Hand-over after the visit to the toy importer.

They want a remote control wheeled toy robot with its own hand-held remote, for children of six and up. It replaces nothing in their range. Volume is 100,000 sets a year.

- **Play:** it drives both ways at 0.3 m/s or more, turns on the spot, follows a hand held in front of it, and plays speech and songs. The remote gives nine commands: four directions, dance, music, program, volume and gesture. It should work from 5 m, from in front or behind.
- **Character:** a white and orange space robot with a face, lit eyes and two arms. Head and arms can be set in different poses, and they stay put.
- **Size:** the robot stands in their window box, with 175 mm of height, 150 mm of width and 160 mm of depth. The remote stays within 110 x 75 x 35 mm. The set weighs 450 g at most, batteries included.
- **Floor:** indoors and dry. It must drive and stop on a 10 degree ramp at any heading without tipping, and clear a 4 mm carpet edge.
- **Power:** the robot is rechargeable, 3.7 V nominal, from a micro-USB lead, with 45 minutes of play. The remote takes two AAA cells (10.5 x 44.5 mm), which the client packs.
- **Rough handling:** 50 N down on the crown; 30 N backward on anything that sticks out beside the head; 0.75 N m on an arm and 1 N m on the head, both against the end of travel. A wheel held fast must not overheat anything.
- **Standards:** EN 71-1 and EN 62115. Batteries are reached only with a tool, and no fastener comes loose when a cover is opened.
- **Cost:** 12 US dollars ex works for the set.

---

## What the ramp and the child ask for

I take the robot at 320 g, or 3.1 N, for loads. Climbing 10 degrees takes 0.54 N, plus about 0.16 N of rolling drag: 0.70 N at the wheels.

Stopping downhill is harder. There the slope outweighs the drag, so the motors run unloaded: 9,000 rpm at 3.7 V, or about 10,200 on a full cell at 4.2 V, which is 0.52 m/s. Stopping from that in 0.3 s is 0.18 g, and with the slope the tipping demand is (0.18 + sin 10°)/cos 10° = 0.36 g, all that the layout below can bear. So the controller must ramp the speed over 0.4 s: that is 0.13 g, and the demand falls to (0.13 + sin 10°)/cos 10° = 0.31 g. This decides where the weight goes.

## Layout inside a 150 mm width

| Choice | Taken | Rejected | Why it loses |
|---|---|---|---|
| Steering | two driven wheels, two trailing rollers | steered axle | cannot turn on the spot |
| Motors | one behind the other, pointing opposite ways | end to end | two lengths of 28 mm need 56 mm between gearboxes, not 30; width grows from 132 to 158 mm |
| Battery | across the tail, 71 mm behind the axle | over the axle | the tail would lift at 0.27 g, under the 0.31 g needed |
| Head and arms | posed by hand, held by friction | motors | three more drives, which the cost cannot carry |
| Reduction | moulded gears in our own cases | bought gearmotors | cost, at 200,000 drives a year |

With the cell low in the tail and the main board above it, I estimate the centre of mass 18.5 mm behind the axle and 52 mm high. The tail then lifts at 18.5/52 = 0.36 g. Moving the 21 g cell over the axle shifts the centre forward by 21 x 71/320 = 4.7 mm, hence the 0.27 g.

Dummy track housings, 16 mm wide, hide the rollers and hold their pins down.

## Drive: 48:1 from a small brushed motor

Three module 0.5 stages, 9:36, 9:36 and 12:36, bring 7,200 rpm down to 150. On 47 mm wheels that is 0.37 m/s.

At rated load each wheel gets 0.0005 x 48 x 0.7 = 0.017 N m, so the pair pushes with 1.4 N against the 0.70 N needed. The driver limits each motor to 0.2 V/0.39 ohm = 0.51 A, which gives 0.043 N m at the wheel. A held motor makes 0.51² x 4.1 = 1.1 W, and the controller cuts it after 1 s.

Nylon and acetal gears alternate, so no mesh runs on its own material. Compound gears turn on 2 mm steel pins.

The axle is 3 mm in the gear, 4 mm in the cover's bearing and 3.8 mm in the wheel. I size it for 100 N on one tread. The weakest section is the 3 mm shoulder, 8.3 mm from the inner bearing. The cover's bearing edge lies 18.3 mm from that bearing and 16.3 mm from the band, so the shoulder sees 100 x 16.3 x 8.3/18.3 = 740 N mm, or 740/2.65 = 280 MPa, which cold-worked steel wire should bear: cold-drawn C10 yields at about 350 MPa. It runs in greased plain bores; ball bearings would add cost for no gain at 150 rpm.

Each wheel is wide for looks, but touches the floor on a soft band 2 mm wide that stands 0.4 mm proud.

The rollers are acetal because they slide sideways in a spin. At 0.41 N on each and a friction of 0.25, they resist with 0.21 N x 70 mm = 15 N mm. The wheels give 72 N mm at rated torque.

## Joints that a child forces

**Neck.** A hollow 20 mm spigot, half on each helmet shell, is trapped in the torso. It turns 30 degrees each way, and the eye leads pass through it. At the stop, 1 N m on an 11.5 mm lever puts 87 N on a 2.4 mm rib.

**Shoulders.** A 9 mm peg turns 60 degrees each way. A keyed retainer meets a stop rib at a radius of about 7.4 mm: 0.75 N m gives 102 N, or 19 MPa on the contact face.

Greased rubber rings, squeezed by a fifth, hold both poses.

**Ears.** A 30 N push at the fin, 30 mm above the ear's centre, is taken by two keys 19 mm apart in the helmet's seam: 47 N on each from the moment, or 66 N if the push comes at the fin's tip, 42 mm up. With the head at its stop, the push also turns the neck with about 1.3 N m, or 110 N on its rib.

## Shells that open front and back

Helmet and torso split through the ear and shoulder axes. The neck and arm pegs then drop into half bores, and no seam crosses the face. A left and right split would put one down its middle.

A separate chassis carries drive, speaker, board and battery, so drive and speaker are wired in the open.

## Seeing a hand, hearing the remote

Two infrared emitters flank a receiver in the belly. A black mask gives each its own cell, so that only an echo reaches the receiver. One remote receiver sits behind the visor and another looks out of the tail.

In the remote, one silicone mat serves all nine keys in place of nine soldered switches.

## Materials and processes at 100,000 a year

| Pieces | Material | Process | What it asks |
|---|---|---|---|
| Shells, collar, ears, arms, keys | ABS | injection moulding | mostly 1.5 to 2.1 mm walls, about 1 degree of draft |
| Chassis, doors, wheels, housings, sensor mask, speaker clamp | ABS | injection moulding | one housing shape for both sides |
| Visor, baffle, diffusers, windows | PC | injection moulding | smoked, infrared-passing or milky grades |
| Gear cases and covers, rollers, retainers, pinions, second gears | acetal | injection moulding | open, drafted pockets |
| First and output gears | PA6 | injection moulding | room for the gate's stub |
| Axles | C10C steel | cold heading, knurling, nickel | stepped round shape |
| Traction bands | TPE | injection moulding | parting round the middle |
| Key mat | silicone | pressed over carbon pills | pockets for the pills |
| Foam pad | foam | die cutting | flat outline |
| Battery contacts | brass | stamping, nickel | tags bent after fitting |
| Contact springs | stainless steel | coiling, nickel | solderable ends |
| Four boards | FR4 | etched and placed | 1.2 mm thick |

Bought parts are motors and their capacitors, speaker, cells, switch, USB socket, lamps, key pills, pins, rings, washers and screws. Fifty of the screws are one kind, a pan head 2.2 x 6.5.

## Leads, assembly and service

Six leads plug into the main board: cell, two motors, speaker, belly and eyes. The back shell carries none.

1. Build both gearboxes. Press each wheel on while an anvil backs the axle, then join the gearboxes on two dowels.
2. Screw speaker, main board and twin gearbox to the chassis, then add the chest.
3. Lay in head and arms, plug the leads and close the back.
4. Fit the rollers and screw the track housings over them.
5. Plug in the cell and close its door.

Each battery door has one screw, held captive by a nylon washer.

## Check against the brief

- **Speed:** met at 3.7 V, 0.37 m/s; to be tested on a nearly empty cell.
- **Turning on the spot:** met by torque, 72 against 15 N mm.
- **Hand following, 5 m range:** to be tested.
- **Nine commands, speech and songs, lit eyes:** provided. The voice chip's pins must be confirmed before boards are ordered.
- **Poses that hold:** to be tested; ring friction is an estimate.
- **Robot size:** met, 157 high, 132 wide and 126 mm deep, or under 140 with the head turned.
- **Remote size:** met, about 90 x 63 x 27 mm.
- **Mass:** estimated at 338 g, with 270 g for the robot; at the 320 g taken for loads it is 388 g, still under 450. To be weighed.
- **Ramp:** thrust is enough. Tipping has a thin margin, 0.36 against 0.31 g, and steady climbing needs a grip of about 0.38, or 0.7 while it speeds up in 0.4 s. To be tested; if it tips, or slips only as it speeds up, the controller's ramp must be longer still; if it slips in steady climbing, the bands need a grippier TPE.
- **Carpet edge:** clearance met, 5.5 mm at the lowest point; climbing it is to be tested.
- **Play time:** 0.8 Ah/0.7 A = 69 minutes; to be tested.
- **AAA cells:** met, the bay leaves 48.4 mm between contacts for 44.5, and 10.9 mm between roof and door for 10.5.
- **Charging:** the socket's mouth lies 1.1 mm behind the outer face; to be tested with common leads.
- **Crown, ear, arm and neck loads:** to be tested on moulded shells. The crown load puts only 25 N on each axle.
- **Held wheel:** limited to 1.1 W for 1 s; temperature to be tested.
- **Standards:** doors need a tool and keep their screws; the rest is to be tested.
- **Cost:** not costed; parts and assembly must be priced against the 12 dollars before moulds are ordered. Served by moulded gears, plain bores, hand-posed joints, the shared housing and one main screw size.

Weak spots: if a knock lifts the tail, the belly's hem meets the floor at about 30 degrees, only 3 short of the balance point. Nose-down on the ramp, with the wheels held, that point comes at about 16 degrees, before the hem touches, and the robot would stay on its nose: the hem must reach lower. A hard blow on a roller may lift its housing; the pin needs 4 mm to escape. To be tested.

## Nose-down stops on a full cell

The model that follows still counts on the shorter speed ramp. The robot can't be released until the controller has the longer one; no moulded piece changes for that.

design.py (build123d, millimetres) builds the pieces and their assembly, and ends with product, the parts list, where each made piece names the folder of its shop programs. Its other words: bodies: what moves as one, the first standing still; joins: how the copies of a body hold; joints: a tree, each at 0 in the pose drawn; holds_by: the pair that keeps a setting, or hand, or load; stops: copies that meet at the end of a range; couples: gears, screws, belts and cables; rolls: how it runs on the floor; cables: drawn only; order: each copy with the way it comes from, and how far; show: about six seconds of the product at work; along: threaded on before the wire is fixed; beside: lies by the product; bends: pressed aside as the other moves; in_place: wound, tied or threaded where it sits; yearly: how many are made in a year; spec: the ratings, loads, sizes and flows of such a product; drives: what moves each axis. Part 1 of 3:

FILE: design.py
"""Remote-control wheeled toy robot and its gamepad. The robot faces -y; its own left is +x; the wheel axle lies at y = 0."""

import functools
import math

from build123d import *


FRONT, REAR = -1, 1
LEFT, RIGHT = 1, -1
HANDS = (LEFT, RIGHT)

# Mouldings and their screws
WALL = 1.5  # shells
DRAFT = 1  # outer walls, degrees
FINE_DRAFT = 0.7  # posts, ribs and bores, degrees
OVERRUN = 1.5  # a half skin runs this far past the seam before it is trimmed
SCREW_D, SCREW_HEAD_D = 2.2, 4.2  # ST 2.2 thread-forming pan head
PILOT_D, CLEAR_D, POST_D = 1.8, 2.4, 4.6
WELL_D, WELL_TUBE_D, WELL_FLOOR = 4.8, 7, 1.4  # the sunk seat of a screw
BOARD_T, BOARD_HOLE_D = 1.2, 2.4
RING_CORD, RING_GLAND = 1.5, 1.2  # greased friction rings, squeezed by a fifth
STOP_T = 2.4  # the stop ribs bear a hand's 0.75 N m at a shoulder and 1 N m at the neck

# Torso. Rows: height, half width, depth from the seam, fullness (0 an ellipse, 1 nearly square)
TORSO_TOP_ROWS = [(42, 37.8), (55, 37.4), (67, 35.7), (76, 33.4), (82, 29.8), (85.5, 24.5), (89, 16)]
TORSO_ROWS = {
    FRONT: [(6, 33, 26.7, 0.42), (12, 34, 28, 0.45), (26, 36.2, 30.3, 0.55),
            *[(*r, d, f) for r, d, f in zip(TORSO_TOP_ROWS, (31.2, 29.8, 26.4, 22.8, 19.6, 17, 13), (0.6, 0.6, 0.6, 0.6, 0.5, 0.45, 0.4))]],
    REAR: [(6, 38, 55, 1), (12, 38, 55, 1), (26, 38, 55, 1),
           *[(*r, d, f) for r, d, f in zip(TORSO_TOP_ROWS, (54.5, 51, 44.5, 36, 28, 22, 15), (1, 0.95, 0.85, 0.75, 0.6, 0.5, 0.4))]],
}
FLOOR_Z, FLOOR_TOP, HEM_RISE = 10.5, 12, 2.6  # the chassis floor; the belly's hem rises from it, degrees
APRON_Y, APRON_Z, APRON_TOP = -7.3, 13, 14.5  # ahead of the gearboxes the floor steps up behind the hem
DECK_Z, DECK_T = 85.5, 3.2  # the top of the torso, which bears the neck
FLANK_X, ARCH_Z = 33.5, 48.6  # the flat flanks behind the wheels, and the ledge above them
PANEL_RISE, CHEST_RISE, CHEST_HOLLOW, BEVEL = 0.7, 1.4, -0.5, 45  # side panels and chest plate stand proud of the flanks
CHEST = [(11.5, 7, 2.5), (12.6, 24, 40), (17, 39, 60), (23.5, 55, 60), (33, 71.5), (44, 73), (44, 92)]  # half outlines: x, z, corner radius
SIDE_PANEL = [(21.4, 7, 2.5), (23.6, 25, 40), (25.5, 39.5, 2.5), (30, 44.5, 2.5), (33.6, 67), (29, 76)]
BELLY_SCOOP, SCOOP_DEPTH = [(8, 7, 2.5), (5.6, 26, 5)], 1.2
CHEST_INSIDE = [(9.5, 29, 2), (14.5, 39), (21, 55), (20, 60, 2)]  # the plate is cored out behind
BELLY_Z, BELLY_PITCH, BELLY_WINDOW_D = 44, 9, 7.4
BELLY_MARKS, BELLY_MARK, BELLY_MARK_Y = [(14.7, 45.7), (13.4, 39.6)], (2.3, 1.1), -30.6
BELLY_NOSE_Y, BELLY_SEAT_Y, BELLY_FOOT_Y, BELLY_BOARD_Y = -31.9, -28.3, -27.3, -22
MASK_CELL, MASK_WALL, SLEEVE_D, SLEEVE_BORE_D, SLEEVE_L = (7.6, 9), 1.1, 4.9, 3.1, 2.6
BELLY_BOARD, BELLY_POST_X, BELLY_PILOT = (41, 16), 17.5, (1.6, 6)  # the posts' pilots run on into the wall, past the screws' tips
TORSO_SCREWS, TORSO_JOINT_Y = [(28, 54.5), (26, 73)], -9
CHASSIS_SCREWS = {FRONT: (24, -14.3, 16.5), REAR: (20, 82.8, 14)}
LUG_W, LUG_H = 4.4, 6.6  # the torso's lugs for those screws
HOOD_FROM, HOOD_Y, HOOD_Z, HOOD_SLOPE = 20, 88, 39, 10  # the back runs out in a low hood over cell and main board; its end, its height there, degrees
HOOD_STEP, HOOD_CORNER, HOOD_EDGE = 0.5, 5, 4

# Collar
COLLAR_RISE, COLLAR_GAP, COLLAR_PANEL_RISE = 1.5, 0.1, 2.3
COLLAR = {FRONT: [(11.8, 62.5, 5), (22, 77.5, 12), (25.5, 81.5, 4), (44, 84), (44, 94)],
          REAR: [(20, 73, 4), (25.5, 81.5, 3), (44, 84), (44, 94)]}
COLLAR_PANEL, COLLAR_NOTCH = [(10, 66, 2.5), (11.2, 80, 6), (13.4, 84.8, 1.5)], [(7.6, 80.4, 1.5), (10.2, 87.5, 1.5)]
COLLAR_SLOTS, COLLAR_SLOT, COLLAR_BAR, COLLAR_BAR_FROM = (69.7, 76.7), (15.4, 3.4), (12.8, 1.5), 22
NECK_BAND_X, NECK_BAND_Y, NECK_BAND_H = 22, {FRONT: 16.8, REAR: 21}, 1.2  # an oval band under the helmet
COLLAR_SCREWS = {FRONT: (12.5, 75, -16.5), REAR: (16.5, 77, 24.5)}  # x, z, y of the post's end

# Head, about the ear axis. Rows: distance from the middle, bottom, top, depth from the seam
HEAD_Z, HEAD_TURN, HEAD_RANGE = 115, -4, 30
HEAD_ROWS = [(0, -27.5, 40.3, 34), (15, -27.2, 38, 33), (28, -25.3, 31.3, 29.8), (35, -22.8, 25.5, 26.3), (40, -19.3, 18, 22.2), (44.5, -13, 6.5, 16)]
CHIN_FULLNESS, CROWN_FULLNESS = 1, 0.3
CHEEK_X = 43  # the flats under the ears
CAP_RISE, CAP_HOLLOW, CAP_HOLLOW_Z = 0.9, -0.7, 14  # the cap overhangs the face
BROW_Z, BROW_END = 8.5, (46, 4)
WINDOW = [(0, -24.9), (12, -24.6), (25, -23), (34.5, -18.4), (39, -11), (40.3, -3), (40, 6), (39, 16)]
WINDOW_Y, WINDOW_FLARE, WINDOW_LIP = -21, 0.2, 0.6
SILL_LAND, SILL_Z = [(37, -30), (37, -22.2), (31, -20, 10)], -15  # the sill under the visor ends in a blunt land: its half outline from above
VISOR_SINK, VISOR_T, VISOR_TOP, VISOR_BACK_Y = 1.7, 1.3, 12.7, -10
VISOR_PEG, VISOR_PEG_D = (22, 10.3), 2
BAFFLE_SINK, BAFFLE_T = 3.15, 1.1
BAFFLE = [(46, -32), (46, 13.4), (20, 13.4), (17.5, 23.5, 3)]
BAFFLE_SCREW, BAFFLE_JOINT_Y = (12, 18.3), -22
EYE_X, EYE_Z, EYE_D, EYE_FRONT_Y = 20.5, -8, 13, -26.6
EYE_BOARD, EYE_BOARD_Y, EYE_BOARD_Z, EYE_POST = (54, 18), -16, -4, (8.5, 1)
RECEIVER_Z = -7
CROWN_SCREW, CHIN_SCREW, HEAD_JOINT_Y = (24, 23.5), (9, -17), -10
NECK_D, NECK_BORE_D, NECK_FLANGE_D, NECK_PLAY = 20, 14.6, 25, 0.2
NECK_FLANGE_T, NECK_LUG_R, NECK_LUG_W = 2.6, 13.3, 4.4

# Ears: x backward, y up, z outward from the cheek
EAR_D, EAR_SIDE_H, EAR_H, EAR_RING_D = 37, 7.2, 11.8, 21
EAR_POST_D, EAR_WASHER_D = 5, 7.5
EAR_KEY, EAR_KEY_Y = (6, 2.4), 9.5  # two keys in the helmet's seam take a knock on the fin
FIN_CENTRE, FIN_WIDTH, FIN_LENGTH, FIN_OUT, FIN_IN, FIN_WALL = (-11, 25, 1.5), 24, 34, 7, 5, 1.6
FIN_SWEEP, FIN_LEAN, FIN_TOE = 0.25, 0.28, 0.14
FIN_SCREW = (-10.5, 30, -0.6)
FIN_ROOT, FIN_ROOT_D = (-15, 9), 12  # the fin is solid where its lower end meets the disc

# Arms: x backward, y up, z outward from the arm's seam
SHOULDER_Z, SHOULDER_BOSS_D, SHOULDER_BOSS_X, SHOULDER_RANGE = 65.5, 21, 39.3, 60
ARM_X, ARM_WALL = 50, 1.5
SHOULDER_D, CUFF_D, ELBOW_D, FOREARM_D, PALM_D = 19, 16.4, 11, 9.2, 12.8
ELBOW, PALM, CLAW_CENTRE = (-8.3, 1.2), (-11.8, 11.4), (-16.2, 15.4)
CLAW_R, CLAW_T, CLAW_FROM, CLAW_ARC = 5.6, 4.2, 93, -262
ARM_DEPTHS = {"outer": (3.2, 8, 6.5, 11.3, 8.8), "inner": (8, 3.4, 2.8, 4.6, 2.6)}  # shoulder, elbow, forearm, palm, claw
ARM_EDGES = (2.4, 2, 1.6, 2.8, 1.3)
KNUCKLE_ANGLE, KNUCKLE_D, PALM_DIMPLE_D, ARM_MARK_DEPTH = 228, 2.4, 6, 0.4  # a groove across the lower jaw, and a dimple inside the palm
ARM_SPIGOT, ARM_SPIGOT_L = (-10.6, 9.3), 2.3  # keeps the two shells from turning on their screw
PEG_D, PEG_FLATS, PEG_END_X, SOCKET_X = 9, 6.4, 31.8, 35.5
RETAINER_D, RETAINER_T, RETAINER_HUB_D, RETAINER_X = 17, 2.4, 12, 30.5

# Wheels
WHEEL_D, WHEEL_W, WHEEL_X, WHEEL_EDGE = 47, 31, 50.5, 4.5
AXLE_Z = WHEEL_D / 2
BAND_W, BAND_T, BAND_PROUD = 2, 1.8, 0.4
BAND_GRIP = 0.3  # the band is stretched on its seat, and squeezed by the cap, by this much
WHEEL_GROOVES, WHEEL_DIMPLE_D = (17.6, 11.2), 10
WHEEL_RINGS, WHEEL_RIBS = (18, 7.4), 6
AXLE_D, AXLE_SEAT_D, AXLE_END_D, AXLE_L, AXLE_CHAMFER = 4, 3, 3.8, 32, 0.3  # in the cover, the gear and the wheel; it bears 100 N on the tread
AXLE_CONE, HUB_D, HUB_X, HUB_GRIP = (9.2, 10.1), 7.6, 34.5, 10
PRESS, CEMENT = 0.03, 0.03  # interference on the axle before its knurl adds 0.2, and the gap of a cemented seat

# Gearboxes: x backward, y up, z outward from the inboard face; 9:36, 9:36, 12:36 = 48:1
GEARBOX_X, MODULE, SHIFT, CENTRE_PLAY = 15, 0.5, 0.3, 0.1
PINION_TEETH, LAST_PINION_TEETH, WHEEL_TEETH = 9, 12, 36
FAST_CENTRES = MODULE * (PINION_TEETH + WHEEL_TEETH) / 2 + CENTRE_PLAY
SLOW_CENTRES = MODULE * (LAST_PINION_TEETH + WHEEL_TEETH) / 2 + CENTRE_PLAY
FIRST_ANGLE, MOTOR_ANGLE = 22, {LEFT: 143, RIGHT: 37}  # one motor lies behind the other
SECOND_AT = Vector(SLOW_CENTRES, 0)
FIRST_AT = SECOND_AT + Vector(FAST_CENTRES, 0).rotate(Axis.Z, FIRST_ANGLE)
MOTOR_AT = {hand: FIRST_AT + Vector(FAST_CENTRES, 0).rotate(Axis.Z, MOTOR_ANGLE[hand]) for hand in HANDS}
CASE_R, CASE_BACK, CASE_TOP, CASE_CORNER = 11.3, 37, 16.4, 4
CASE_WALL, CASE_PLATE, CASE_DEPTH, CRADLE_L = 1.2, 1.5, 12.5, 14
CASE_SCREWS = [(2, 13.2), (30.5, -8.2)]
CASE_LUGS, CASE_LUG_T = [(18, -14, 20), (20, 39.6, 17.5)], 1.6  # where they are screwed down, in the robot's coordinates
CASE_DOWELS, DOWEL_D, DOWEL_L, DOWEL_PRESS = [(-5, 9), (-7.5, -2.5)], 2.5, 3, 0.06  # they hold the two cases together
GEAR_FROM, GEAR_TO, GEAR_FACE, GEAR_STEPS, GEAR_HUBS = 2, 12.3, 2.5, (2, 5.3, 8.9), (3.5, 3.7, 5.1)
GATE_ROOM = 0.2  # the gated end of each gear's hub stops short, to leave room for the gate's stub
PIN_D, PIN_L, PIN_FROM, PIN_SEAT, PIN_BORE_D, AXLE_PLAY, AXLE_BOSS_D = 2, 14, 0.8, 2, 2.1, 0.1, 7
MOTOR_D, MOTOR_FLATS, MOTOR_L, MOTOR_CAP, MOTOR_TABS, MOTOR_OHMS = 20.1, 15.1, 25, 5, 3, 4.1  # size 130 can
MOTOR_SHAFT_D, MOTOR_SHAFT_L, MOTOR_BOSS_D, MOTOR_BOSS_H, MOTOR_REAR_D, MOTOR_REAR_H = 2, 9.5, 6.1, 1.6, 10, 2
CAPACITOR_D, CAPACITOR_T, CAPACITOR_OFF, CAPACITOR_WIRE, CAPACITOR_PITCH = 4, 2.2, 6, 0.5, 2.5  # a ceramic disc ahead of each motor's rear bearing

# Dummy track housings and trailing rollers
POD_X, POD_W, POD_WALL, POD_RELIEF, POD_BOTTOM_Z = 47, 16, 1.6, 0.5, 5.5
DRUM, DRUM_R, STRUT_W, STRUT_Y, STRUT_Z = (40, 44.5), 13, 9, 24.8, 53.5
ROLLER_Y, ROLLER_D, ROLLER_W, ROLLER_SLOT, ROLLER_PIN_L, TAIL_R = 70, 18, 6.5, 7.3, 12, 13.8  # the slot leaves room for the stub of the roller's gate
PIN_TOE = (1.6, 1.1)  # the roller's pin lies deep in two slots of the chassis, and a toe of the housing reaches into each
POD_SCREWS, BRIDGE_Y = [(33, 43), (56, 32)], (27, 78)  # y, z of the posts' ends; the rear screw stands close to the roller, whose load lifts the housing
BRIDGE_RIB_T, BRIDGE_STUBS, BRIDGE_BEAM = 1.3, (60, 76), 41  # ribs under the floor that carry the housings

# The tail: the cell lies low between the rollers, with the main board above it, and their weight holds the nose up
MAIN_BOARD, MAIN_BOARD_Z = (54, 36), 25
TAIL_Y = HOOD_Y - WALL - 0.3 - MAIN_BOARD[1] / 2  # the middle of board and bay
MAIN_HOLES = [(hand * x, way * 13.7) for x, way in ((24, FRONT), (9, REAR)) for hand in HANDS]
BAY_W, BAY_L, BAY_Z, BAY_ROOF_Z, BAY_WALL, BAY_GAP = 56, 21, POD_BOTTOM_Z, 23, 1.4, 10
BAY_FRONT, BAY_BACK = TAIL_Y - BAY_L / 2, TAIL_Y + BAY_L / 2
DOOR_T, DOOR_PLAY, DOOR_LUG_OFF, DOOR_LUG_H, TONGUE_L = 1.4, 0.2, 3.8, 3.2, 2
DOOR_WASHER_D, DOOR_WASHER_T = 5, 0.4  # it grips the thread behind the door, and keeps the screw captive
CELL_D, CELL_L, CELL_VOLTS = 14.5, 52.5, 3.7  # a 14500 cell and its protection board in one sleeve
CELL_Y, CELL_Z = BAY_BACK - CELL_D / 2 - 0.35, BAY_ROOF_Z - CELL_D / 2
FENCE_X, FENCE_L, FENCE_T = 5, 26, 1.4  # it parts the cell from the channel in which its lead lies
FOAM_OUTLINE, FOAM_T = [(18, -5, 2), (18, 5, 2), (-18, 5, 2), (-18, -5, 2)], 2.4  # squeezed by a third
SWITCH_AT, SWITCH_BODY, SWITCH_LEVER, SWITCH_TRAVEL, SWITCH_LEG_X = (-18.5, 15.7), (8.6, 4.4, 4.5), (2, 4, 1.5), 2, 4.1
SWITCH_GUARD, SWITCH_GUARD_PITCH = (10, 1.2, 2.6), 9  # ribs above and below the lever meet a wall first, and leave room for a fingertip
USB_AT, USB_BODY, USB_MOUTH, USB_NOSE = (18.5, 15.3), (7.5, 2.5, 5), (6.9, 1.85), 3.4  # USB micro-B receptacle
TAIL_RECEIVER_AT, TAIL_RECEIVER_H, TAIL_WINDOW_D = (0, 14.2), 5.3, 7

# The speaker faces the floor, under the motors
SPEAKER_Y, SPEAKER_Z, SPEAKER_POST_OFF, CLAMP_EAR_W = 18, 16.5, 18.8, 6
SPEAKER_D, SPEAKER_H, SPEAKER_RIM, SPEAKER_RIM_H, SPEAKER_CUP = 28, 5, 2, 1.1, 13.5
SOUND_SLOT_W, SOUND_SLOT_PITCH, SOUND_SLOTS = 1.8, 3.6, (14, 20, 22, 20, 14)

# Keyed sockets, in their boards' coordinates
MAIN_SOCKETS = {name: (x, -14.3) for name, x in (("belly", -16), ("left motor", -7), ("speaker", 0.5), ("right motor", 8), ("eyes", 16.5))}
CELL_SOCKET, EYE_SOCKET, BELLY_SOCKET = (-18, -7.1), (0, 5), (0, 0)
CELL_SOCKET_WAY, PH_BODY_OFF = (9, 5.6), 0.55  # the cell's socket hangs through the bay's roof; a JST PH body stands this far off its pins
PLUG_PITCH, WIRE_D, SIGNAL_D = 2, 1, 0.7  # JST PH plugs carry the motor current, JST SH the signals

# Gamepad: x across, y up, z toward its face from the seam
PAD_AT, PAD_TURN = (114.5, -17.5), -15
PAD = [(10.6, 16, 9), (27.6, 0, 9), (42.8, 0, 11), (46.2, 21.5, 45), (36, 63, 21)]
PAD_TOP = PAD[-1][1]
PAD_FACE, PAD_BACK, PAD_WALL, PAD_FACE_WALL, PAD_EDGES = 9.5, -16, 1.6, 2.1, (4.5, 7)  # depths
DIAL_X, DIAL_Y, DIAL_D, DIAL_BAR, BEZEL_D, PANEL_W, PANEL_SINK = 22.9, 41.7, 21.6, 2.4, 25.8, 28, 0.7
SLIM_KEYS, SLIM_Y, SLIM_KEY = (-26.1, -13.8, 13.8, 26.1), 24.1, (9.5, 2.3)
DIAMOND_Y, DIAMOND = 22.8, [(1.2, -2.2), (3.5, 0), (1.2, 2.2)]
LAMP_Y, LAMP_HOLE_D, LAMP_SLOT_W, LAMP_SLOT_Y, LAMP_SLOT_DEPTH, PIP_D = 47.3, 3.2, 4.2, 52.5, 0.4, 2.4
KEY_DISH_D, KEY_DISH = 17.5, 0.35
KEY_PLAY, KEY_PROUD, KEY_FLANGE, KEY_TRAVEL, DOME_OFF = 0.25, 1.8, 1, 0.8, 5.8
PAD_BOARD, PAD_BOARD_Z, PAD_POST = [(34, 19.5, 2), (34, 52, 4), (6, 52, 1), (4, 53.9, 1)], 0.25, (7.5, 33)
MAT_T, DOME_D, DOME_TOP_D, DOME_H, MAT_VENT = 0.8, 7.6, 4.4, 3.4, (0.8, 0.25)
PAD_SCREWS = [(33, 11), (12.5, 56.6)]
PAD_SUPPLY_X, LAMP_LEADS, LAMP_Z, EMITTER_HOLE_D = -30.2, 2.54, 3.3, 5.3
AAA_D, AAA_L, AAA_PITCH = 10.3, 44.3, 11  # IEC R03 cell
PAD_BAY, PAD_BAY_Y, PAD_BAY_ROOF, PAD_BAY_GAP = (49.4, 25), 35.5, -3.7, 3.6
CONTACT_T, CONTACT_W, CONTACT_H, PAD_ROOF_T = 0.5, 10, 10.7, 1.3
TAG_W, TAG_LAP, TAG_OFF = 2.4, 2.2, PAD_BAY[1] / 2 - 0.2 - CONTACT_W / 2  # the contacts' tags pass through the bay's roof and are bent over it
PILL_D, PILL_T = 2.5, 0.5
SPRING_D, SPRING_WIRE, SPRING_FREE_L, SPRING_L = 4, 0.4, 7, PAD_BAY[0] - 2 * CONTACT_T - AAA_L


# ---------------------------------------------------------------- features that many pieces share

X, Y, Z = Vector(1, 0, 0), Vector(0, 1, 0), Vector(0, 0, 1)
BASE = (Align.CENTER, Align.CENTER, Align.MIN)


def slope(degrees):
    return math.tan(math.radians(degrees))


def both(half):
    """A whole outline from its right half, given from the bottom up."""
    return [*half, *[(-p[0], *p[1:]) for p in reversed(half)]]


def pair(point):
    """A point and its mirror image."""
    return [(hand * point[0], *point[1:]) for hand in HANDS]


def outline(points, grow=0.0):
    """A face from corners (x, y, radius) that run anticlockwise, grown all round."""
    corners, arcs = [Vector(p[:2]) for p in points], []
    for k, here in enumerate(corners):
        before, after = (here - corners[k - 1]).normalized(), (corners[(k + 1) % len(corners)] - here).normalized()
        turn = math.atan2(before.cross(after).Z, before.dot(after))
        out = (before + after).normalized().cross(Z) / math.cos(turn / 2)
        here, r = here + out * grow, (points[k][2] + grow * math.copysign(1, turn) if len(points[k]) > 2 else 0)
        run = max(r, 0) * math.tan(abs(turn) / 2)
        arcs.append([here - before * run, here - out * math.copysign(r * (1 - math.cos(turn / 2)), turn), here + after * run] if run > 1e-6 else [here])
    edges = []
    for arc, following in zip(arcs, arcs[1:] + arcs[:1]):
        edges += [Edge.make_three_point_arc(*arc)] if len(arc) > 1 else []
        edges.append(Edge.make_line(arc[-1], following[0]))
    return Face(Wire(edges))


def through(half, side, grow=0.0, flare=FINE_DRAFT):
    """A front-view outline, drawn from just past the seam through one half of the robot, and widening by its draft."""
    return Solid.make_loft([Plane.XZ.offset(-side * out) * outline(both(half), grow + out * slope(flare)).outer_wire() for out in (-2, 60)], ruled=True)


def block(xs, ys, zs):
    return Solid.make_box(*(abs(b - a) for a, b in (xs, ys, zs)), Plane((min(xs), min(ys), min(zs))))


def turned(profile, at=(0, 0, 0), way=Z):
    """A body of revolution from points (radius, distance along way)."""
    face = Face(Wire.make_polygon([(r, 0, h) for r, h in profile]))
    return Plane(at, z_dir=way) * Solid.revolve(face, 360, Axis.Z)


def peg(at, way, d, length, draft=0.0):
    """A round that starts at its diameter and widens by the draft."""
    return turned([(0, 0), (d / 2, 0), (d / 2 + length * slope(draft), length), (0, length)], at, way)


def post(at, way, length, d=POST_D):
    """A screw post from its end toward the wall, with a lead-in to the pilot hole."""
    r, pilot = d / 2, PILOT_D / 2
    return turned([(pilot + 0.3, 0), (r - 0.2, 0), (r, 0.2), (r + length * slope(FINE_DRAFT), length), (pilot - length * slope(FINE_DRAFT), length), (pilot, 0.3)], at, way)


def well(at, way, length, socket=0.0):
    """The tube round a sunk screw, from the joint toward the wall; its socket takes the end of the post."""
    r, seat = WELL_TUBE_D / 2, POST_D / 2 + 0.1
    mouth = [(seat, 0), (seat, 0.3 - socket), (seat + 0.3, -socket)] if socket else []
    return turned([(0, 0), *mouth, (r, -socket), (r + length * slope(FINE_DRAFT), length), (0, length)], at, way)


def well_bore(at, way, length):
    r, clear = WELL_D / 2, CLEAR_D / 2
    return turned([(0, -0.1), (clear, -0.1), (clear, WELL_FLOOR), (r, WELL_FLOOR), (r + length * slope(FINE_DRAFT), length), (0, length)], at, way)


def rib(at, way, across, width, height, length):
    """A drafted bar from its end toward the wall."""
    plane, more = Plane(at, x_dir=across, z_dir=way), 2 * length * slope(FINE_DRAFT)
    return Solid.make_loft([Wire.make_rect(width, height, plane), Wire.make_rect(width + more, height + more, plane.offset(length))], ruled=True)


def cushion(face, height, edge=0.0, lean=DRAFT):
    """A face raised with draft, its top edge rounded."""
    with BuildPart() as part:
        extrude(face, height, dir=Z)
        draft(part.faces().sort_by(Axis.Z)[1:-1], Plane.XY, lean)
        if edge:
            fillet(part.faces().sort_by(Axis.Z)[-1].edges(), edge)
    return part.solid()


def disc(d, at=(0, 0)):
    return Pos(*at) * Face(Wire.make_circle(d / 2))


def plate(width, height, r, at=(0, 0)):
    with BuildSketch() as sketch:
        with Locations(at):
            RectangleRounded(width, height, r)
    return sketch.face()


def slot(a, b, width):
    with BuildSketch() as sketch:
        SlotArc(Edge.make_line(a, b), width)
    return sketch.face()


# ---------------------------------------------------------------- sculpted skins

def stations(rows, count):
    """Even stations on a smooth curve through the rows, each with the rate of its sizes along the first."""
    steps = [math.hypot(b[0] - a[0], max(abs(v - u) for u, v in zip(a[1:4], b[1:4]))) for a, b in zip(rows, rows[1:])]
    rates = [[(v - u) / h for u, v in zip(a, b)] for a, b, h in zip(rows, rows[1:], steps)]
    inner = [[(p * k + q * h) / (h + k) for p, q in zip(a, b)] for a, b, h, k in zip(rates, rates[1:], steps, steps[1:])]
    tangents = [[(3 * r - t) / 2 for r, t in zip(rates[0], inner[0])], *inner, [(3 * r - t) / 2 for r, t in zip(rates[-1], inner[-1])]]
    for i in range(count):
        s, k = i * sum(steps) / (count - 1), 0
        while k < len(steps) - 1 and s > steps[k]:
            s, k = s - steps[k], k + 1
        t, h, spans = s / steps[k], steps[k], list(zip(rows[k], rows[k + 1], tangents[k], tangents[k + 1]))
        sizes = [(1 + 2 * t) * (1 - t) ** 2 * a + t * (1 - t) ** 2 * h * p + t * t * (3 - 2 * t) * b + t * t * (t - 1) * h * q for a, b, p, q in spans]
        speeds = [6 * t * (1 - t) * (b - a) / h + (1 - t) * (1 - 3 * t) * p + t * (3 * t - 2) * q for a, b, p, q in spans]
        yield sizes, [v / speeds[0] for v in speeds]


def arch(low, high, depth, fulls, leans):
    """The six control points (across, out from the seam) of a half section; both ends lean in for draft."""
    middle, half, depth = (low + high) / 2, (high - low) / 2, depth + OVERRUN
    rises = [(0.62 + 0.38 * f) * depth for f in fulls]
    crest, ends = (32 * depth - 5 * sum(rises)) / 20, []
    for way, full, rise, lean in zip((-1, 1), fulls, rises, leans):
        shoulder = half - lean * rise
        ends.append([(middle + way * r, out - OVERRUN) for r, out in ((half, 0), (shoulder, rise), (shoulder * (0.55 + 0.44 * full), crest))])
    return ends[0] + ends[1][::-1]


def skin(rows, grow, place, count):
    """A half body lofted through rows (along, low, high, depth, fullness low, fullness high), grown square to its surface."""
    wires = []
    for (along, low, high, depth, *fulls), (_, *rates) in stations(rows, count):
        rates = (-rates[0], rates[1], rates[2])
        mean = sum(rates) / 3
        shift = -grow * mean / math.hypot(1, mean)
        more = [grow * math.hypot(1, r) + r * shift for r in rates]
        leans = [slope(DRAFT) * math.hypot(1, r) for r in rates[:2]]
        points = [place(along + shift, *p) for p in arch(low - more[0], high + more[1], depth + more[2], fulls, leans)]
        wires.append(Wire([Edge.make_bezier(*points), Edge.make_line(points[-1], points[0])]))
    return Solid.make_loft(wires)


def trim(points, side, start, reach=100):
    """Flats that bound a half shell. points: half outline (x, z, how x and z move with the draft)."""
    wires = [Wire.make_polygon([(hand * (x + dx * out * slope(DRAFT)), side * out, z + dz * out * slope(DRAFT))
                                for hand, half in ((1, points), (-1, points[::-1])) for x, z, dx, dz in half]) for out in (start, reach)]
    return Solid.make_loft(wires, ruled=True)


@functools.cache
def torso_skin(side, grow):
    rows = [(z, -half, half, depth, full, full) for z, half, depth, full in TORSO_ROWS[side]]
    return skin(rows, grow, lambda z, x, out: (x, side * out, z), 22)


def bevelled(face, side, grow, reach=1.8, sunk=False):
    """A front-view face, drawn through one half of the torso. Where its edge crosses the skin it slopes, as far as the draft lets it."""
    steps, runs = 6, face.outer_wire().order_edges()
    points, feet, tops = [edge @ (k / steps) for edge in runs for k in range(steps)], [], []
    for before, p, after in zip(points[-1:] + points, points, points[1:] + points[:1]):
        out = ((p - before).normalized() + (after - p).normalized()).normalized().cross(-Z if sunk else Z).rotate(Axis.X, 90)
        hits = torso_skin(side, grow).find_intersection_points(Axis((p.X, 90 * side, p.Y), -Y * side))
        at, normal = hits[0] if hits else (Vector(p.X, 0, p.Y), out)
        lean = max(math.radians(BEVEL) - math.atan2(normal.dot(out), abs(normal.Y)), math.radians(2 * DRAFT))
        along = (Y * side * math.cos(lean) - out * math.sin(lean)) * reach
        feet.append(at - along)
        tops.append(at + along)
    rings = [[Vector(p.X, -8 * side, p.Z) for p in feet], feet, tops, [Vector(p.X, 70 * side, p.Z) for p in tops]]
    return Solid.make_loft([Wire([Edge.make_spline((ring + ring[:1])[k * steps:(k + 1) * steps + 1], parameters=list(range(steps + 1))) for k in range(len(runs))]) for ring in rings], ruled=True)


def torso_trim(side, grow, deck, start):
    """Flanks, wheel arches and deck; an outer skin also ends at the hem."""
    hem = (FLOOR_TOP, -1, (HEM_RISE if side == FRONT else FINE_DRAFT) / DRAFT) if grow == 0 else (0, -1, 0)
    return trim([(FLANK_X + grow, *hem), (FLANK_X + grow, ARCH_Z - grow, -1, 1), (50, ARCH_Z - grow, 0, 1), (50, deck, 0, -1)], side, start)


def hood_plan(inset=0.0):
    """The tail's hood from above; its sides stand just inside the flanks."""
    half, end = FLANK_X - HOOD_STEP - inset, HOOD_Y - inset
    return outline(both([(half - HOOD_FROM * slope(DRAFT), HOOD_FROM), (half - end * slope(DRAFT), end, HOOD_CORNER - inset)]))


def hood(inset=0.0):
    """The hood over the tail; with an inset, the room in it."""
    with BuildPart() as body:
        extrude(Pos(0, 0, POD_BOTTOM_Z) * hood_plan(inset), SHOULDER_Z, dir=Z)
        split(bisect_by=Plane((0, HOOD_Y, HOOD_Z), z_dir=Z.rotate(Axis.X, -HOOD_SLOPE)).offset(-inset), keep=Keep.BOTTOM)
        fillet(body.faces().sort_by(Axis.Z)[-1].edges().sort_by(Axis.Y)[1:], HOOD_EDGE - inset)
    return body.solid()


@functools.cache
def torso_core(side):
    """All that lies inside the middle of the wall, or past the seam: it bounds posts and ribs."""
    with BuildPart() as core:
        add(torso_skin(side, -0.3))
        if side == REAR:
            add(hood(WALL / 2))
        add(torso_trim(side, -0.7, DECK_Z - 1, -1), mode=Mode.INTERSECT)
        add([peg((hand * 25, 0, SHOULDER_Z), X * hand, SHOULDER_BOSS_D - WALL, SOCKET_X + 1 - 25) for hand in HANDS])
        add(block((-70, 70), (0.2 * side, -30 * side), (-10, 110)))
    return core.part


@functools.cache
def head_skin(side, grow):
    rows = [(x, low, high, depth, CHIN_FULLNESS, CROWN_FULLNESS) for x, low, high, depth in HEAD_ROWS]
    return skin([(-r[0], *r[1:]) for r in rows[:0:-1]] + rows, grow, lambda x, z, out: (x, side * out, z), 23)


def head_trim(side, grow, start):
    return trim([(CHEEK_X + grow, -50, -1, 0), (CHEEK_X + grow, 50, -1, 0)], side, start)


@functools.cache
def head_core(side, grow=-0.35, seam=0.2):
    with BuildPart() as core:
        add(head_skin(side, grow))
        add(head_trim(side, min(grow, -0.7), -1), mode=Mode.INTERSECT)
        add(block((-70, 70), (seam * side, -30 * side), (-60, 70)))
    return core.part


# ---------------------------------------------------------------- torso and collar

def shoulder_socket(hand):
    """The half bore for the arm's peg, the gland of its friction ring, and the room of its retainer."""
    r, gland, room = PEG_D / 2 + 0.1, PEG_D / 2 + RING_GLAND, SHOULDER_BOSS_D / 2 - 1.5
    return turned([(0, 28), (room, 28), (room, SOCKET_X - 0.1), (gland + 0.3, SOCKET_X), (gland, SOCKET_X + 0.3), (gland, SOCKET_X + 2.1),
                   (r, SOCKET_X + 2.2), (r, SHOULDER_BOSS_X - 0.3), (r + 0.7, SHOULDER_BOSS_X + 0.4), (0, SHOULDER_BOSS_X + 0.4)], (0, 0, SHOULDER_Z), X * hand)


def axle_slot():
    """Open at the hem, so that the torso drops over the gearboxes' bosses."""
    return Solid.extrude(Plane.YZ.offset(-40) * slot((0, 0), (0, AXLE_Z), AXLE_BOSS_D + 0.4), X * 80)


def collar_wells(side):
    x, z, y = COLLAR_SCREWS[side]
    return [((hand * x, y - side * WELL_FLOOR, z), Y * side) for hand in HANDS]


TORSO_WELLS = [((x, TORSO_JOINT_Y, z), Y) for point in TORSO_SCREWS for x, z in pair(point)]
BELLY_WINDOWS = [(k * BELLY_PITCH, BELLY_Z) for k in (-1, 0, 1)]


def torso_half(side):
    """What the two shells share: skin, raised panels, shoulder bosses, neck bore, collar seats and chassis lugs."""
    yoke, boss, (lug_x, lug_y, lug_z) = through(COLLAR[side], side, 0.15), SHOULDER_BOSS_D / 2, CHASSIS_SCREWS[side]
    with BuildPart() as chest:
        add(torso_skin(side, CHEST_RISE))
        add(bevelled(outline(both(CHEST)), side, (PANEL_RISE + CHEST_RISE) / 2), mode=Mode.INTERSECT)
        add(yoke, mode=Mode.SUBTRACT)
    with BuildPart() as hollow:
        add(torso_skin(side, CHEST_HOLLOW))
        add(through(CHEST_INSIDE, side, flare=-DRAFT), mode=Mode.INTERSECT)
    with BuildPart() as room:
        add(torso_skin(side, -WALL))
        add(hollow.part)
        if side == REAR:
            add(hood(WALL))
        add(torso_trim(side, -WALL, DECK_Z - DECK_T, -1), mode=Mode.INTERSECT)
    with BuildPart() as shell:
        add(torso_skin(side, 0))
        if side == FRONT:
            with BuildPart():
                add(torso_skin(side, PANEL_RISE))
                add(bevelled(outline(both(SIDE_PANEL)), side, PANEL_RISE / 2), mode=Mode.INTERSECT)
                add(through(COLLAR[side], side, 0.4), mode=Mode.SUBTRACT)
        add(chest.part)
        if side == REAR:
            add(hood())
        add([turned([(0, 30), (boss, 30), (boss, SHOULDER_BOSS_X - 1.2), (boss - 0.8, SHOULDER_BOSS_X - 0.4), (0, SHOULDER_BOSS_X + 0.2)], (0, 0, SHOULDER_Z), X * hand) for hand in HANDS])
        add(torso_trim(side, 0, DECK_Z, 0), mode=Mode.INTERSECT)
        add(room.part, mode=Mode.SUBTRACT)
        add([shoulder_socket(hand) for hand in HANDS], mode=Mode.SUBTRACT)
        add([peg((0, 0, DECK_Z - DECK_T - 1), Z, NECK_D + 2 * NECK_PLAY, DECK_T + 2), axle_slot()], mode=Mode.SUBTRACT)
    fittings = [well(at, way, 20) for at, way in collar_wells(side)]
    fittings += [rib((hand * lug_x, lug_y - side * LUG_W / 2, lug_z + LUG_H / 2 + 0.05), Y * side, X, LUG_W, LUG_H, 14) for hand in HANDS]
    holes = [well_bore(at, way, 20) for at, way in collar_wells(side)]
    holes += [peg((hand * lug_x, lug_y, lug_z - 1), Z, PILOT_D, LUG_H + 0.2, -FINE_DRAFT) for hand in HANDS]
    return shell.part, fittings, holes


def fitted(fittings, core):
    """Posts and ribs, cut off inside the wall."""
    with BuildPart() as part:
        add(fittings)
        add(core, mode=Mode.INTERSECT)
    return part.solids()


def make_torso_front():
    shell, fittings, holes = torso_half(FRONT)
    stop_x = NECK_LUG_R * math.sin(math.radians(HEAD_RANGE)) + NECK_LUG_W / 2
    fittings += [post(at, -Y, 30) for at, _ in TORSO_WELLS]
    fittings += [post((x, BELLY_BOARD_Y, BELLY_Z), -Y, 12) for x in (BELLY_POST_X, -BELLY_POST_X)]
    holes += [peg((hand * BELLY_POST_X, BELLY_BOARD_Y, BELLY_Z), -Y, *BELLY_PILOT, -FINE_DRAFT) for hand in HANDS]
    fittings += [peg((x, BELLY_SEAT_Y, z), -Y, BELLY_WINDOW_D + 2.4, 12, FINE_DRAFT) for x, z in BELLY_WINDOWS]  # seats for the windows
    fittings += [rib((hand * (stop_x + STOP_T / 2 + 0.05), -9.3, DECK_Z - DECK_T - 1.1), -Y, X, STOP_T, 3.4, 13) for hand in HANDS]  # neck stops
    with BuildPart() as scoop:
        add(bevelled(outline(both(BELLY_SCOOP)), FRONT, CHEST_RISE / 2, sunk=True))
        add(block((-20, 20), (-40, -20), (0, 40)), mode=Mode.INTERSECT)
        add(torso_skin(FRONT, CHEST_RISE - SCOOP_DEPTH), mode=Mode.SUBTRACT)
    with BuildPart() as front:
        add(shell)
        add(scoop.part, mode=Mode.SUBTRACT)
        add(fitted(fittings, torso_core(FRONT)))
        add(holes, mode=Mode.SUBTRACT)
        add([peg((x, BELLY_NOSE_Y + 2, z), way, BELLY_WINDOW_D, 8, lean) for x, z in BELLY_WINDOWS for way, lean in ((-Y, 0), (Y, FINE_DRAFT))], mode=Mode.SUBTRACT)
        with BuildSketch(Plane.XZ.offset(-BELLY_MARK_Y)):
            with Locations(*[p for mark in BELLY_MARKS for p in pair(mark)]):
                SlotOverall(*BELLY_MARK)
        extrude(amount=3, mode=Mode.SUBTRACT)
    return front.part


def make_torso_rear():
    shell, fittings, holes = torso_half(REAR)
    fittings += [well(at, way, 60, socket=1) for at, way in TORSO_WELLS]
    fittings += [rib((hand * (SOCKET_X - 0.8), RETAINER_HUB_D / 2 + 0.25, SHOULDER_Z), Y, X, 4.4, STOP_T, 25) for hand in HANDS]  # arm stops
    guard = cushion(plate(*SWITCH_GUARD[:2], 0.5), SWITCH_GUARD[2], 0.3)
    with BuildPart() as rear:
        add(shell)
        add(fitted(fittings, torso_core(REAR)))
        add(holes + [well_bore(at, way, 62) for at, way in TORSO_WELLS], mode=Mode.SUBTRACT)
        with BuildSketch(Plane((0, HOOD_Y, MAIN_BOARD_Z + BOARD_T), x_dir=X, z_dir=-Y)):  # for the switch, the charge socket and the rear receiver
            add(plate(SWITCH_LEVER[0] + SWITCH_TRAVEL + 1, SWITCH_LEVER[2] + 1, 0.4, (SWITCH_AT[0], SWITCH_BODY[2] / 2)))
            add(plate(USB_BODY[0] + 0.8, USB_BODY[1] + 0.8, 0.8, (USB_AT[0], USB_BODY[1] / 2)))
            add(disc(TAIL_WINDOW_D, (TAIL_RECEIVER_AT[0], TAIL_RECEIVER_H)))
        extrude(amount=2 * WALL, mode=Mode.SUBTRACT)
        with Locations(Plane((SWITCH_AT[0], HOOD_Y, MAIN_BOARD_Z + BOARD_T + SWITCH_BODY[2] / 2), x_dir=X, z_dir=Y)):  # the switch's guard
            with GridLocations(0, SWITCH_GUARD_PITCH, 1, 2):
                add(guard)
    return rear.part


@functools.cache
def collar_body(side, grow, start, deck=None):
    with BuildPart() as body:
        add(torso_skin(side, grow))
        add(trim([(50, 50, 0, 0), (50, deck or DECK_Z + grow, 0, -1)], side, start), mode=Mode.INTERSECT)
    return body.part


def neck_oval(side, grow=0.0):
    """The room that half of the neck band stands in."""
    with BuildPart() as oval:
        with BuildSketch(Plane.XY.offset(DECK_Z + COLLAR_RISE / 2)):
            Ellipse(NECK_BAND_X + grow, NECK_BAND_Y[side] + grow)
        extrude(amount=SHOULDER_D)
        split(bisect_by=Plane.XZ, keep=Keep.TOP if side == FRONT else Keep.BOTTOM)
    return oval.part


def make_collar(side):
    x, z, y = COLLAR_SCREWS[side]
    with BuildPart() as collar:
        add(collar_body(side, COLLAR_RISE, 0))
        with BuildPart():  # the band is dished under the helmet, and seats its flange all round
            add(neck_oval(side))
            add(turned([(0, 0.02), (NECK_D / 2, 0.02), (NECK_FLANGE_D / 2, 0.15), (NECK_BAND_X + 1, NECK_BAND_H + 0.1), (NECK_BAND_X + 1, 30), (0, 30)], (0, 0, DECK_Z + COLLAR_RISE)), mode=Mode.SUBTRACT)
        if side == FRONT:
            with BuildPart(mode=Mode.PRIVATE) as badge:
                middle, (length, width) = (COLLAR_RISE + COLLAR_PANEL_RISE) / 2, COLLAR_SLOT
                add(torso_skin(side, COLLAR_PANEL_RISE))
                add(bevelled(outline(both(COLLAR_PANEL)), side, middle, 1), mode=Mode.INTERSECT)
                add(bevelled(outline(both(COLLAR_NOTCH)), side, middle, 1, sunk=True), mode=Mode.SUBTRACT)
                for height in COLLAR_SLOTS:  # a groove round a bar
                    bar = Plane.XZ.offset(COLLAR_BAR_FROM) * cushion(plate(*COLLAR_BAR, COLLAR_BAR[1] / 2 - 0.1, (0, height)), 9)
                    add(bevelled(plate(length, width, width / 2 - 0.2, (0, height)), side, middle, 1, sunk=True) - bar, mode=Mode.SUBTRACT)
            add(badge.part)
        add(collar_body(side, COLLAR_GAP, -2, DECK_Z + COLLAR_GAP / 2), mode=Mode.SUBTRACT)  # it lies on the deck, as it bears the head
        add(through(COLLAR[side], side), mode=Mode.INTERSECT)
        add(peg((0, 0, DECK_Z - 1), Z, NECK_D + 4 * NECK_PLAY, 4), mode=Mode.SUBTRACT)
        add(fitted([post((hand * x, y, z), Y * side, 14, POST_D - 0.1) for hand in HANDS], collar_body(side, 0.8, -1)))
    return collar.part


def make_belly_window():
    """A dark cup over one emitter or the receiver; z runs forward from its foot."""
    r, seat, nose = BELLY_WINDOW_D / 2 - 0.1, BELLY_FOOT_Y - BELLY_SEAT_Y, BELLY_FOOT_Y - BELLY_NOSE_Y
    with BuildPart() as window:
        with BuildSketch(Plane.XZ):
            with BuildLine():
                Polyline((0.3, nose - 0.15), (0, nose - 0.15), (0, nose - 1.8), (r - 1.1, nose - 1.8), (r - 1, 0), (r + 0.7, 0), (r + 0.65, seat), (r, seat), (r - 0.1, nose), (r - 0.8, nose), (r - 1.2, nose - 0.8))
                TangentArc((0.3, nose - 0.15), (r - 1.2, nose - 0.8), tangent=(1, 0))
            make_face()
        revolve(axis=Axis.Z)
    return window.part


def make_sensor_mask():
    """A cell for each emitter and the receiver, with a sleeve into its window, so that only an echo reaches the receiver; z runs forward from the board."""
    height, (width, depth), places = BELLY_BOARD_Y - BELLY_FOOT_Y, MASK_CELL, [(x, 0) for x, _ in BELLY_WINDOWS]
    with BuildPart() as mask:
        add(cushion(plate(2 * BELLY_PITCH + width + 2 * MASK_WALL, depth + 2 * MASK_WALL, 1 + MASK_WALL), height))
        add([peg((*at, height), Z, SLEEVE_D, SLEEVE_L, -FINE_DRAFT) for at in places])
        add([cushion(plate(width, depth, 1, at), height - MASK_WALL) for at in places], mode=Mode.SUBTRACT)
        add([peg((*at, height + SLEEVE_L), -Z, SLEEVE_BORE_D, height, FINE_DRAFT) for at in places], mode=Mode.SUBTRACT)
    return mask.part


def make_speaker_clamp():
    with BuildPart() as clamp:
        with BuildSketch():
            Circle(SPEAKER_D / 2 + 0.5)
            SlotCenterToCenter(2 * SPEAKER_POST_OFF, CLAMP_EAR_W)
            Circle(SPEAKER_D / 2 - SPEAKER_RIM, mode=Mode.SUBTRACT)
            with Locations(*pair((SPEAKER_POST_OFF, 0))):
                Circle(CLEAR_D / 2, mode=Mode.SUBTRACT)
        extrude(amount=WALL)
    return clamp.part


# ---------------------------------------------------------------- head

def above_brow(side, lower=0.0):
    """The room above the arched line where the cap meets the face."""
    x, z = BROW_END
    brow = Edge.make_three_point_arc((-x, z - lower), (0, BROW_Z - lower), (x, z - lower))
    face = Face(Wire([brow, *Wire.make_polygon([(x, z - lower), (x, 60), (-x, 60), (-x, z - lower)], close=False).edges()]))
    return Solid.extrude(Pos(0, 0, -0.6) * Plane.XZ.offset(2 * side) * face, (Y * side + Z * slope(DRAFT)) * 45)


def window_opening(grow=0.0):
    """The visor's opening; its sill and sides flare toward the front."""
    wires = []
    for y in (-8, -42):
        more = (WINDOW_Y - y) * WINDOW_FLARE + grow
        points = [(x * (1 + more / WINDOW[5][0]), y, z * (1 - more / WINDOW[0][1])) for x, z in [(-x, z) for x, z in WINDOW[:0:-1]] + WINDOW]
        wires.append(Wire([Edge.make_spline(points), Edge.make_line(points[-1], points[0])]))
    with BuildPart() as opening:
        add(Solid.make_loft(wires, ruled=True))
        add(above_brow(FRONT, WINDOW_LIP - grow), mode=Mode.SUBTRACT)
    return opening.part


NECK_TOP, NECK_FOOT = DECK_Z + COLLAR_RISE + 0.05 - HEAD_Z, DECK_Z - DECK_T - NECK_PLAY - HEAD_Z
NECK_RING_Z = DECK_Z - DECK_T / 2 - HEAD_Z
HEAD_WELLS = [((x, HEAD_JOINT_Y, z), Y) for point in (CROWN_SCREW, CHIN_SCREW) for x, z in pair(point)]
BAFFLE_WELLS = [((x, BAFFLE_JOINT_Y + WELL_FLOOR, z), -Y) for x, z in pair(BAFFLE_SCREW)]


def ear_holes():
    keys = [rib((hand * (CHEEK_X - 3), 0, up * EAR_KEY_Y), X * hand, Y, EAR_KEY[0] + 0.15, EAR_KEY[1] + 0.15, 6) for hand in HANDS for up in (1, -1)]
    return keys + [peg((hand * (CHEEK_X - 3), 0, 0), X * hand, EAR_POST_D + 0.15, 6) for hand in HANDS]


def helmet_half(side):
    """Face and overhanging cap, with half of the neck spigot and of the ears' holes."""
    r, flange, root = NECK_D / 2, NECK_FLANGE_D / 2, NECK_D / 2 + NECK_PLAY - RING_GLAND
    with BuildPart() as cap:
        add(head_skin(side, CAP_RISE))
        add(above_brow(side), mode=Mode.INTERSECT)
    with BuildPart() as hollow:
        add(head_skin(side, CAP_HOLLOW))
        add(trim([(50, CAP_HOLLOW_Z, 0, 1), (50, 60, 0, 0)], side, -2), mode=Mode.INTERSECT)
    with BuildPart() as room:
        add(head_skin(side, -WALL))
        add(hollow.part)
        add(head_trim(side, -WALL, -1), mode=Mode.INTERSECT)
    with BuildPart() as shell:
        add(head_skin(side, 0))
        add(cap.part)
        add(turned([(0, NECK_FOOT - NECK_FLANGE_T - 0.7), (flange, NECK_FOOT - NECK_FLANGE_T), (flange, NECK_FOOT - 0.2), (r, NECK_FOOT), (r, NECK_RING_Z - 1.1), (root, NECK_RING_Z - 1), (root, NECK_RING_Z + 1),
                    (r, NECK_RING_Z + 1.1), (r, NECK_TOP), (flange, NECK_TOP + 0.15), (flange, NECK_TOP + 4), (0, NECK_TOP + 4)]))
        add(head_trim(side, 0, 0), mode=Mode.INTERSECT)
        add(room.part, mode=Mode.SUBTRACT)
        add([peg((0, 0, NECK_FOOT - 4), Z, NECK_BORE_D, 14), *ear_holes()], mode=Mode.SUBTRACT)
    return shell.part


def make_helmet_front():
    with BuildPart() as front:
        add(helmet_half(FRONT))
        add(window_opening(), mode=Mode.SUBTRACT)
        extrude(Pos(0, 0, SILL_Z) * outline(both(SILL_LAND)), SILL_Z - NECK_FOOT, dir=-Z, mode=Mode.SUBTRACT)
        add(fitted([post(at, -Y, 25) for at, _ in HEAD_WELLS[:2]] + [post((x, BAFFLE_JOINT_Y, z), -Y, 14, POST_D - 0.1) for x, z in pair(BAFFLE_SCREW)], head_core(FRONT)))
        with BuildSketch(Plane.XY.offset(NECK_FOOT - NECK_FLANGE_T + 0.1)):  # the lug that meets the neck stops
            add(slot((0, -NECK_D / 2 - 1), (0, -NECK_LUG_R), NECK_LUG_W))
        extrude(amount=NECK_FLANGE_T - 0.4)
    return front.part


def make_helmet_rear():
    with BuildPart() as rear:
        add(helmet_half(REAR))
        add(fitted([well(at, way, 46, socket=1) for at, way in HEAD_WELLS], head_core(REAR)))
        add([well_bore(at, way, 48) for at, way in HEAD_WELLS], mode=Mode.SUBTRACT)
    return rear.part


def face_bowl(sink, wall):
    """A shell that nests inside the face."""
    with BuildPart() as room:
        add(head_skin(FRONT, -sink - wall))
        add(head_trim(FRONT, -sink - wall, -1), mode=Mode.INTERSECT)
    with BuildPart() as bowl:
        add(head_skin(FRONT, -sink))
        add(head_trim(FRONT, -sink, -VISOR_BACK_Y), mode=Mode.INTERSECT)
        add(room.part, mode=Mode.SUBTRACT)
    return bowl.part


def make_visor():
    with BuildPart() as visor:
        add(face_bowl(VISOR_SINK, VISOR_T))
        add(through([(50, -40), (50, VISOR_TOP)], FRONT, -0.3), mode=Mode.INTERSECT)
        add(fitted([peg((x, -25.3, z), -Y, VISOR_PEG_D, 8) for x, z in pair(VISOR_PEG)], head_skin(FRONT, -VISOR_SINK - VISOR_T / 2)))
    return visor.part

EYE_SEAT_Y = EYE_BOARD_Y - 1


def make_light_baffle():
    """Black to the eye but clear to infrared, so that the receiver behind it sees the whole width of the visor."""
    eyes = [(x, EYE_SEAT_Y, z) for x, z in pair((EYE_X, EYE_Z))]
    fittings = [well(at, way, 14) for at, way in BAFFLE_WELLS] + [post(at, -Y, 25) for at, _ in HEAD_WELLS[2:]]
    fittings += [post((x, EYE_BOARD_Y, z), -Y, 18) for x, z in pair(EYE_POST)] + [peg(at, -Y, EYE_D + 2.6, 18, FINE_DRAFT) for at in eyes]
    with BuildPart() as baffle:
        add(face_bowl(BAFFLE_SINK, BAFFLE_T))
        add(through(BAFFLE, FRONT, -0.3), mode=Mode.INTERSECT)
        add(fitted(fittings, head_skin(FRONT, -BAFFLE_SINK - BAFFLE_T / 2)))
        add([well_bore(at, way, 16) for at, way in BAFFLE_WELLS] + [peg(Vector(at) + Y, -Y, EYE_D + 0.4, 20, -FINE_DRAFT) for at in eyes], mode=Mode.SUBTRACT)
        add([peg((x, -20, z), -Y, VISOR_PEG_D + 0.2, 15) for x, z in pair(VISOR_PEG)], mode=Mode.SUBTRACT)
    return baffle.part


def make_eye_diffuser():
    """A milky blue cup over one lamp; z runs forward from the board."""
    r, nose, flange = EYE_D / 2, EYE_BOARD_Y - EYE_FRONT_Y, EYE_BOARD_Y - EYE_SEAT_Y
    with BuildPart() as diffuser:
        with BuildSketch(Plane.XZ):
            with BuildLine():
                Polyline((r - 1.3, nose - 2.6), (r - 1.1, 0), (r + 1.2, 0), (r + 1.2, flange), (r + 0.05, flange), (r - 0.1, nose - 1.9))
                TangentArc((0.5, nose), (r - 0.1, nose - 1.9), tangent=(1, 0))
                Polyline((0.5, nose), (0, nose), (0, nose - 1.2), (0.5, nose - 1.2))
                TangentArc((0.5, nose - 1.2), (r - 1.3, nose - 2.6), tangent=(1, 0))
            make_face()
        revolve(axis=Axis.Z)
    return diffuser.part


def fin_slant():
    """Sweeps the fin backward, and leans it in toward the crown."""
    x, y, z = FIN_CENTRE
    return Matrix([[FIN_WIDTH / FIN_LENGTH, FIN_SWEEP, 0, x], [0, 1, 0, y], [-FIN_TOE * FIN_WIDTH / FIN_LENGTH, -FIN_LEAN - FIN_TOE * FIN_SWEEP, 1, z], [0, 0, 0, 1]])


def fin_half(depth, wall=0.0):
    """The outer (depth > 0) or inner half of the fin; with a wall, the room in it."""
    way = math.copysign(1, depth)
    r, h, under = FIN_LENGTH / 2 - 1.35 * wall, depth - way * wall, -way * bool(wall)
    with BuildPart() as half:
        with BuildSketch(Plane.XZ):
            with BuildLine():
                Bezier((r, under), (r - 0.3, 0.72 * h), (0.62 * r, h), (1, h))
                Polyline((1, h), (0, h), (0, under), (r, under))
            make_face()
        revolve(axis=Axis.Z)
    return half.solid().transform_geometry(fin_slant())


def ear_disc(wall=0.0):
    r, side, top = EAR_D / 2 - wall, EAR_SIDE_H - wall / 3, EAR_H - wall
    with BuildPart() as part:
        with BuildSketch(Plane.XZ):
            with BuildLine():
                Polyline((1, top), (0, top), (0, -wall), (r, -wall), (r - 0.2, side))
                Bezier((r - 0.2, side), (r - 0.5, top - 1.4), (r / 2, top), (1, top))
            make_face()
        revolve(axis=Axis.Z)
    return part.part


def make_ear(hand):
    ring, through_cheek = EAR_RING_D / 2, -WALL - 0.1
    with BuildPart() as fin_room:
        add(fin_half(FIN_OUT, FIN_WALL))
        add([peg((0, 0, -10), Z, EAR_D + 0.2, 30), peg((*FIN_ROOT, -10), Z, FIN_ROOT_D, 30, FINE_DRAFT)], mode=Mode.SUBTRACT)
    with BuildPart() as ear:
        add(ear_disc())
        add(turned([(ring - 0.6, EAR_H), (ring - 0.3, EAR_H - 0.9), (ring + 0.3, EAR_H - 1), (ring + 0.6, EAR_H)]), mode=Mode.SUBTRACT)
        add(fin_half(FIN_OUT))
        add([ear_disc(WALL), *fin_room.solids()], mode=Mode.SUBTRACT)
        add(fitted([post((0, 0, through_cheek), Z, 15, EAR_POST_D - 0.1), turned([(ring - 0.5, 0), (ring + 0.5, 0), (ring + 0.7, 15), (ring - 0.7, 15)]),  # the ring bears on the cheek
                    *[rib((0, up * EAR_KEY_Y, through_cheek), Z, X, *EAR_KEY, 15) for up in (1, -1)]], ear_disc(WALL - 0.3).fuse(peg((0, 0, -5), Z, EAR_D - 6, 6))))
        add(fitted([post(FIN_SCREW, Z, 12)], fin_half(FIN_OUT, FIN_WALL / 2).fuse(peg(Vector(FIN_SCREW) - Z, Z, 8, 3))))
        if hand == RIGHT:
            mirror(about=Plane.XY, mode=Mode.REPLACE)
    return ear.part


def make_fin_cover(hand):
    with BuildPart() as cover:
        add(fin_half(-FIN_IN))
        add(fin_half(-FIN_IN, FIN_WALL), mode=Mode.SUBTRACT)
        add(fitted([well(FIN_SCREW, -Z, 8)], fin_half(-FIN_IN, FIN_WALL / 2)))
        add([well_bore(FIN_SCREW, -Z, 8), peg((0, 0, -15), Z, EAR_D + 0.3, 30)], mode=Mode.SUBTRACT)
        if hand == RIGHT:
            mirror(about=Plane.XY, mode=Mode.REPLACE)
    return cover.part


# ---------------------------------------------------------------- arms

def arm_body(half, wall=0.0):
    """Shoulder, elbow, forearm, palm and claw, raised from the seam; with a wall, the room in them."""
    with BuildSketch() as claw:
        SlotArc(Pos(*CLAW_CENTRE) * Rot(0, 0, CLAW_FROM + CLAW_ARC) * Edge.make_circle(CLAW_R, start_angle=0, end_angle=-CLAW_ARC), CLAW_T - 1.8 * wall)
    faces = [disc(SHOULDER_D - 2 * wall), disc(ELBOW_D - 2 * wall, ELBOW), slot(ELBOW, PALM, FOREARM_D - 2 * wall), disc(PALM_D - 2 * wall, PALM), claw.face()]
    with BuildPart() as body:
        for face, depth, edge in zip(faces[:4], ARM_DEPTHS[half], ARM_EDGES):
            add(cushion(face, depth - wall, max(edge - wall, 0)))
        add(peg((*CLAW_CENTRE, -1), Z, 2 * (CLAW_R - CLAW_T / 2 + 0.4 + wall), 15, DRAFT), mode=Mode.SUBTRACT)
        add(cushion(faces[4], min(ARM_DEPTHS[half][4] - wall, 3 if wall else 20), 0 if wall else ARM_EDGES[4]))
        if not wall:
            knuckle = Vector(CLAW_CENTRE) + Vector(CLAW_R + (CLAW_T + KNUCKLE_D) / 2 - ARM_MARK_DEPTH, 0).rotate(Axis.Z, KNUCKLE_ANGLE)
            add(peg(knuckle, Z, KNUCKLE_D, ARM_DEPTHS[half][4], DRAFT), mode=Mode.SUBTRACT)
        if not wall and half == "inner":
            add(peg((*PALM, ARM_DEPTHS[half][3] - ARM_MARK_DEPTH), Z, PALM_DIMPLE_D - 2 * ARM_MARK_DEPTH, ARM_MARK_DEPTH + 0.1, BEVEL), mode=Mode.SUBTRACT)
    return body.part


CUFF_Z = ARM_X - SHOULDER_BOSS_X - 0.2
ARM_JOINT_Z = CUFF_Z - ARM_WALL


def make_arm_outer(hand):
    with BuildPart() as arm:
        add(arm_body("outer"))
        add(arm_body("outer", ARM_WALL), mode=Mode.SUBTRACT)
        add(post((0, 0, -ARM_JOINT_Z), Z, ARM_JOINT_Z + ARM_DEPTHS["outer"][0] - 1))
        r, top = POST_D / 2 + 0.1, ARM_DEPTHS["outer"][3]
        add(fitted([turned([(r + 0.25, 0), (r + 1, 0), (r + 1.15, top), (r - 0.15, top), (r, 0.3)], (*ARM_SPIGOT, 0))], arm_body("outer", ARM_WALL - 0.3)))  # the spigot's socket
        if hand == RIGHT:
            mirror(about=Plane.XY, mode=Mode.REPLACE)
    return arm.part
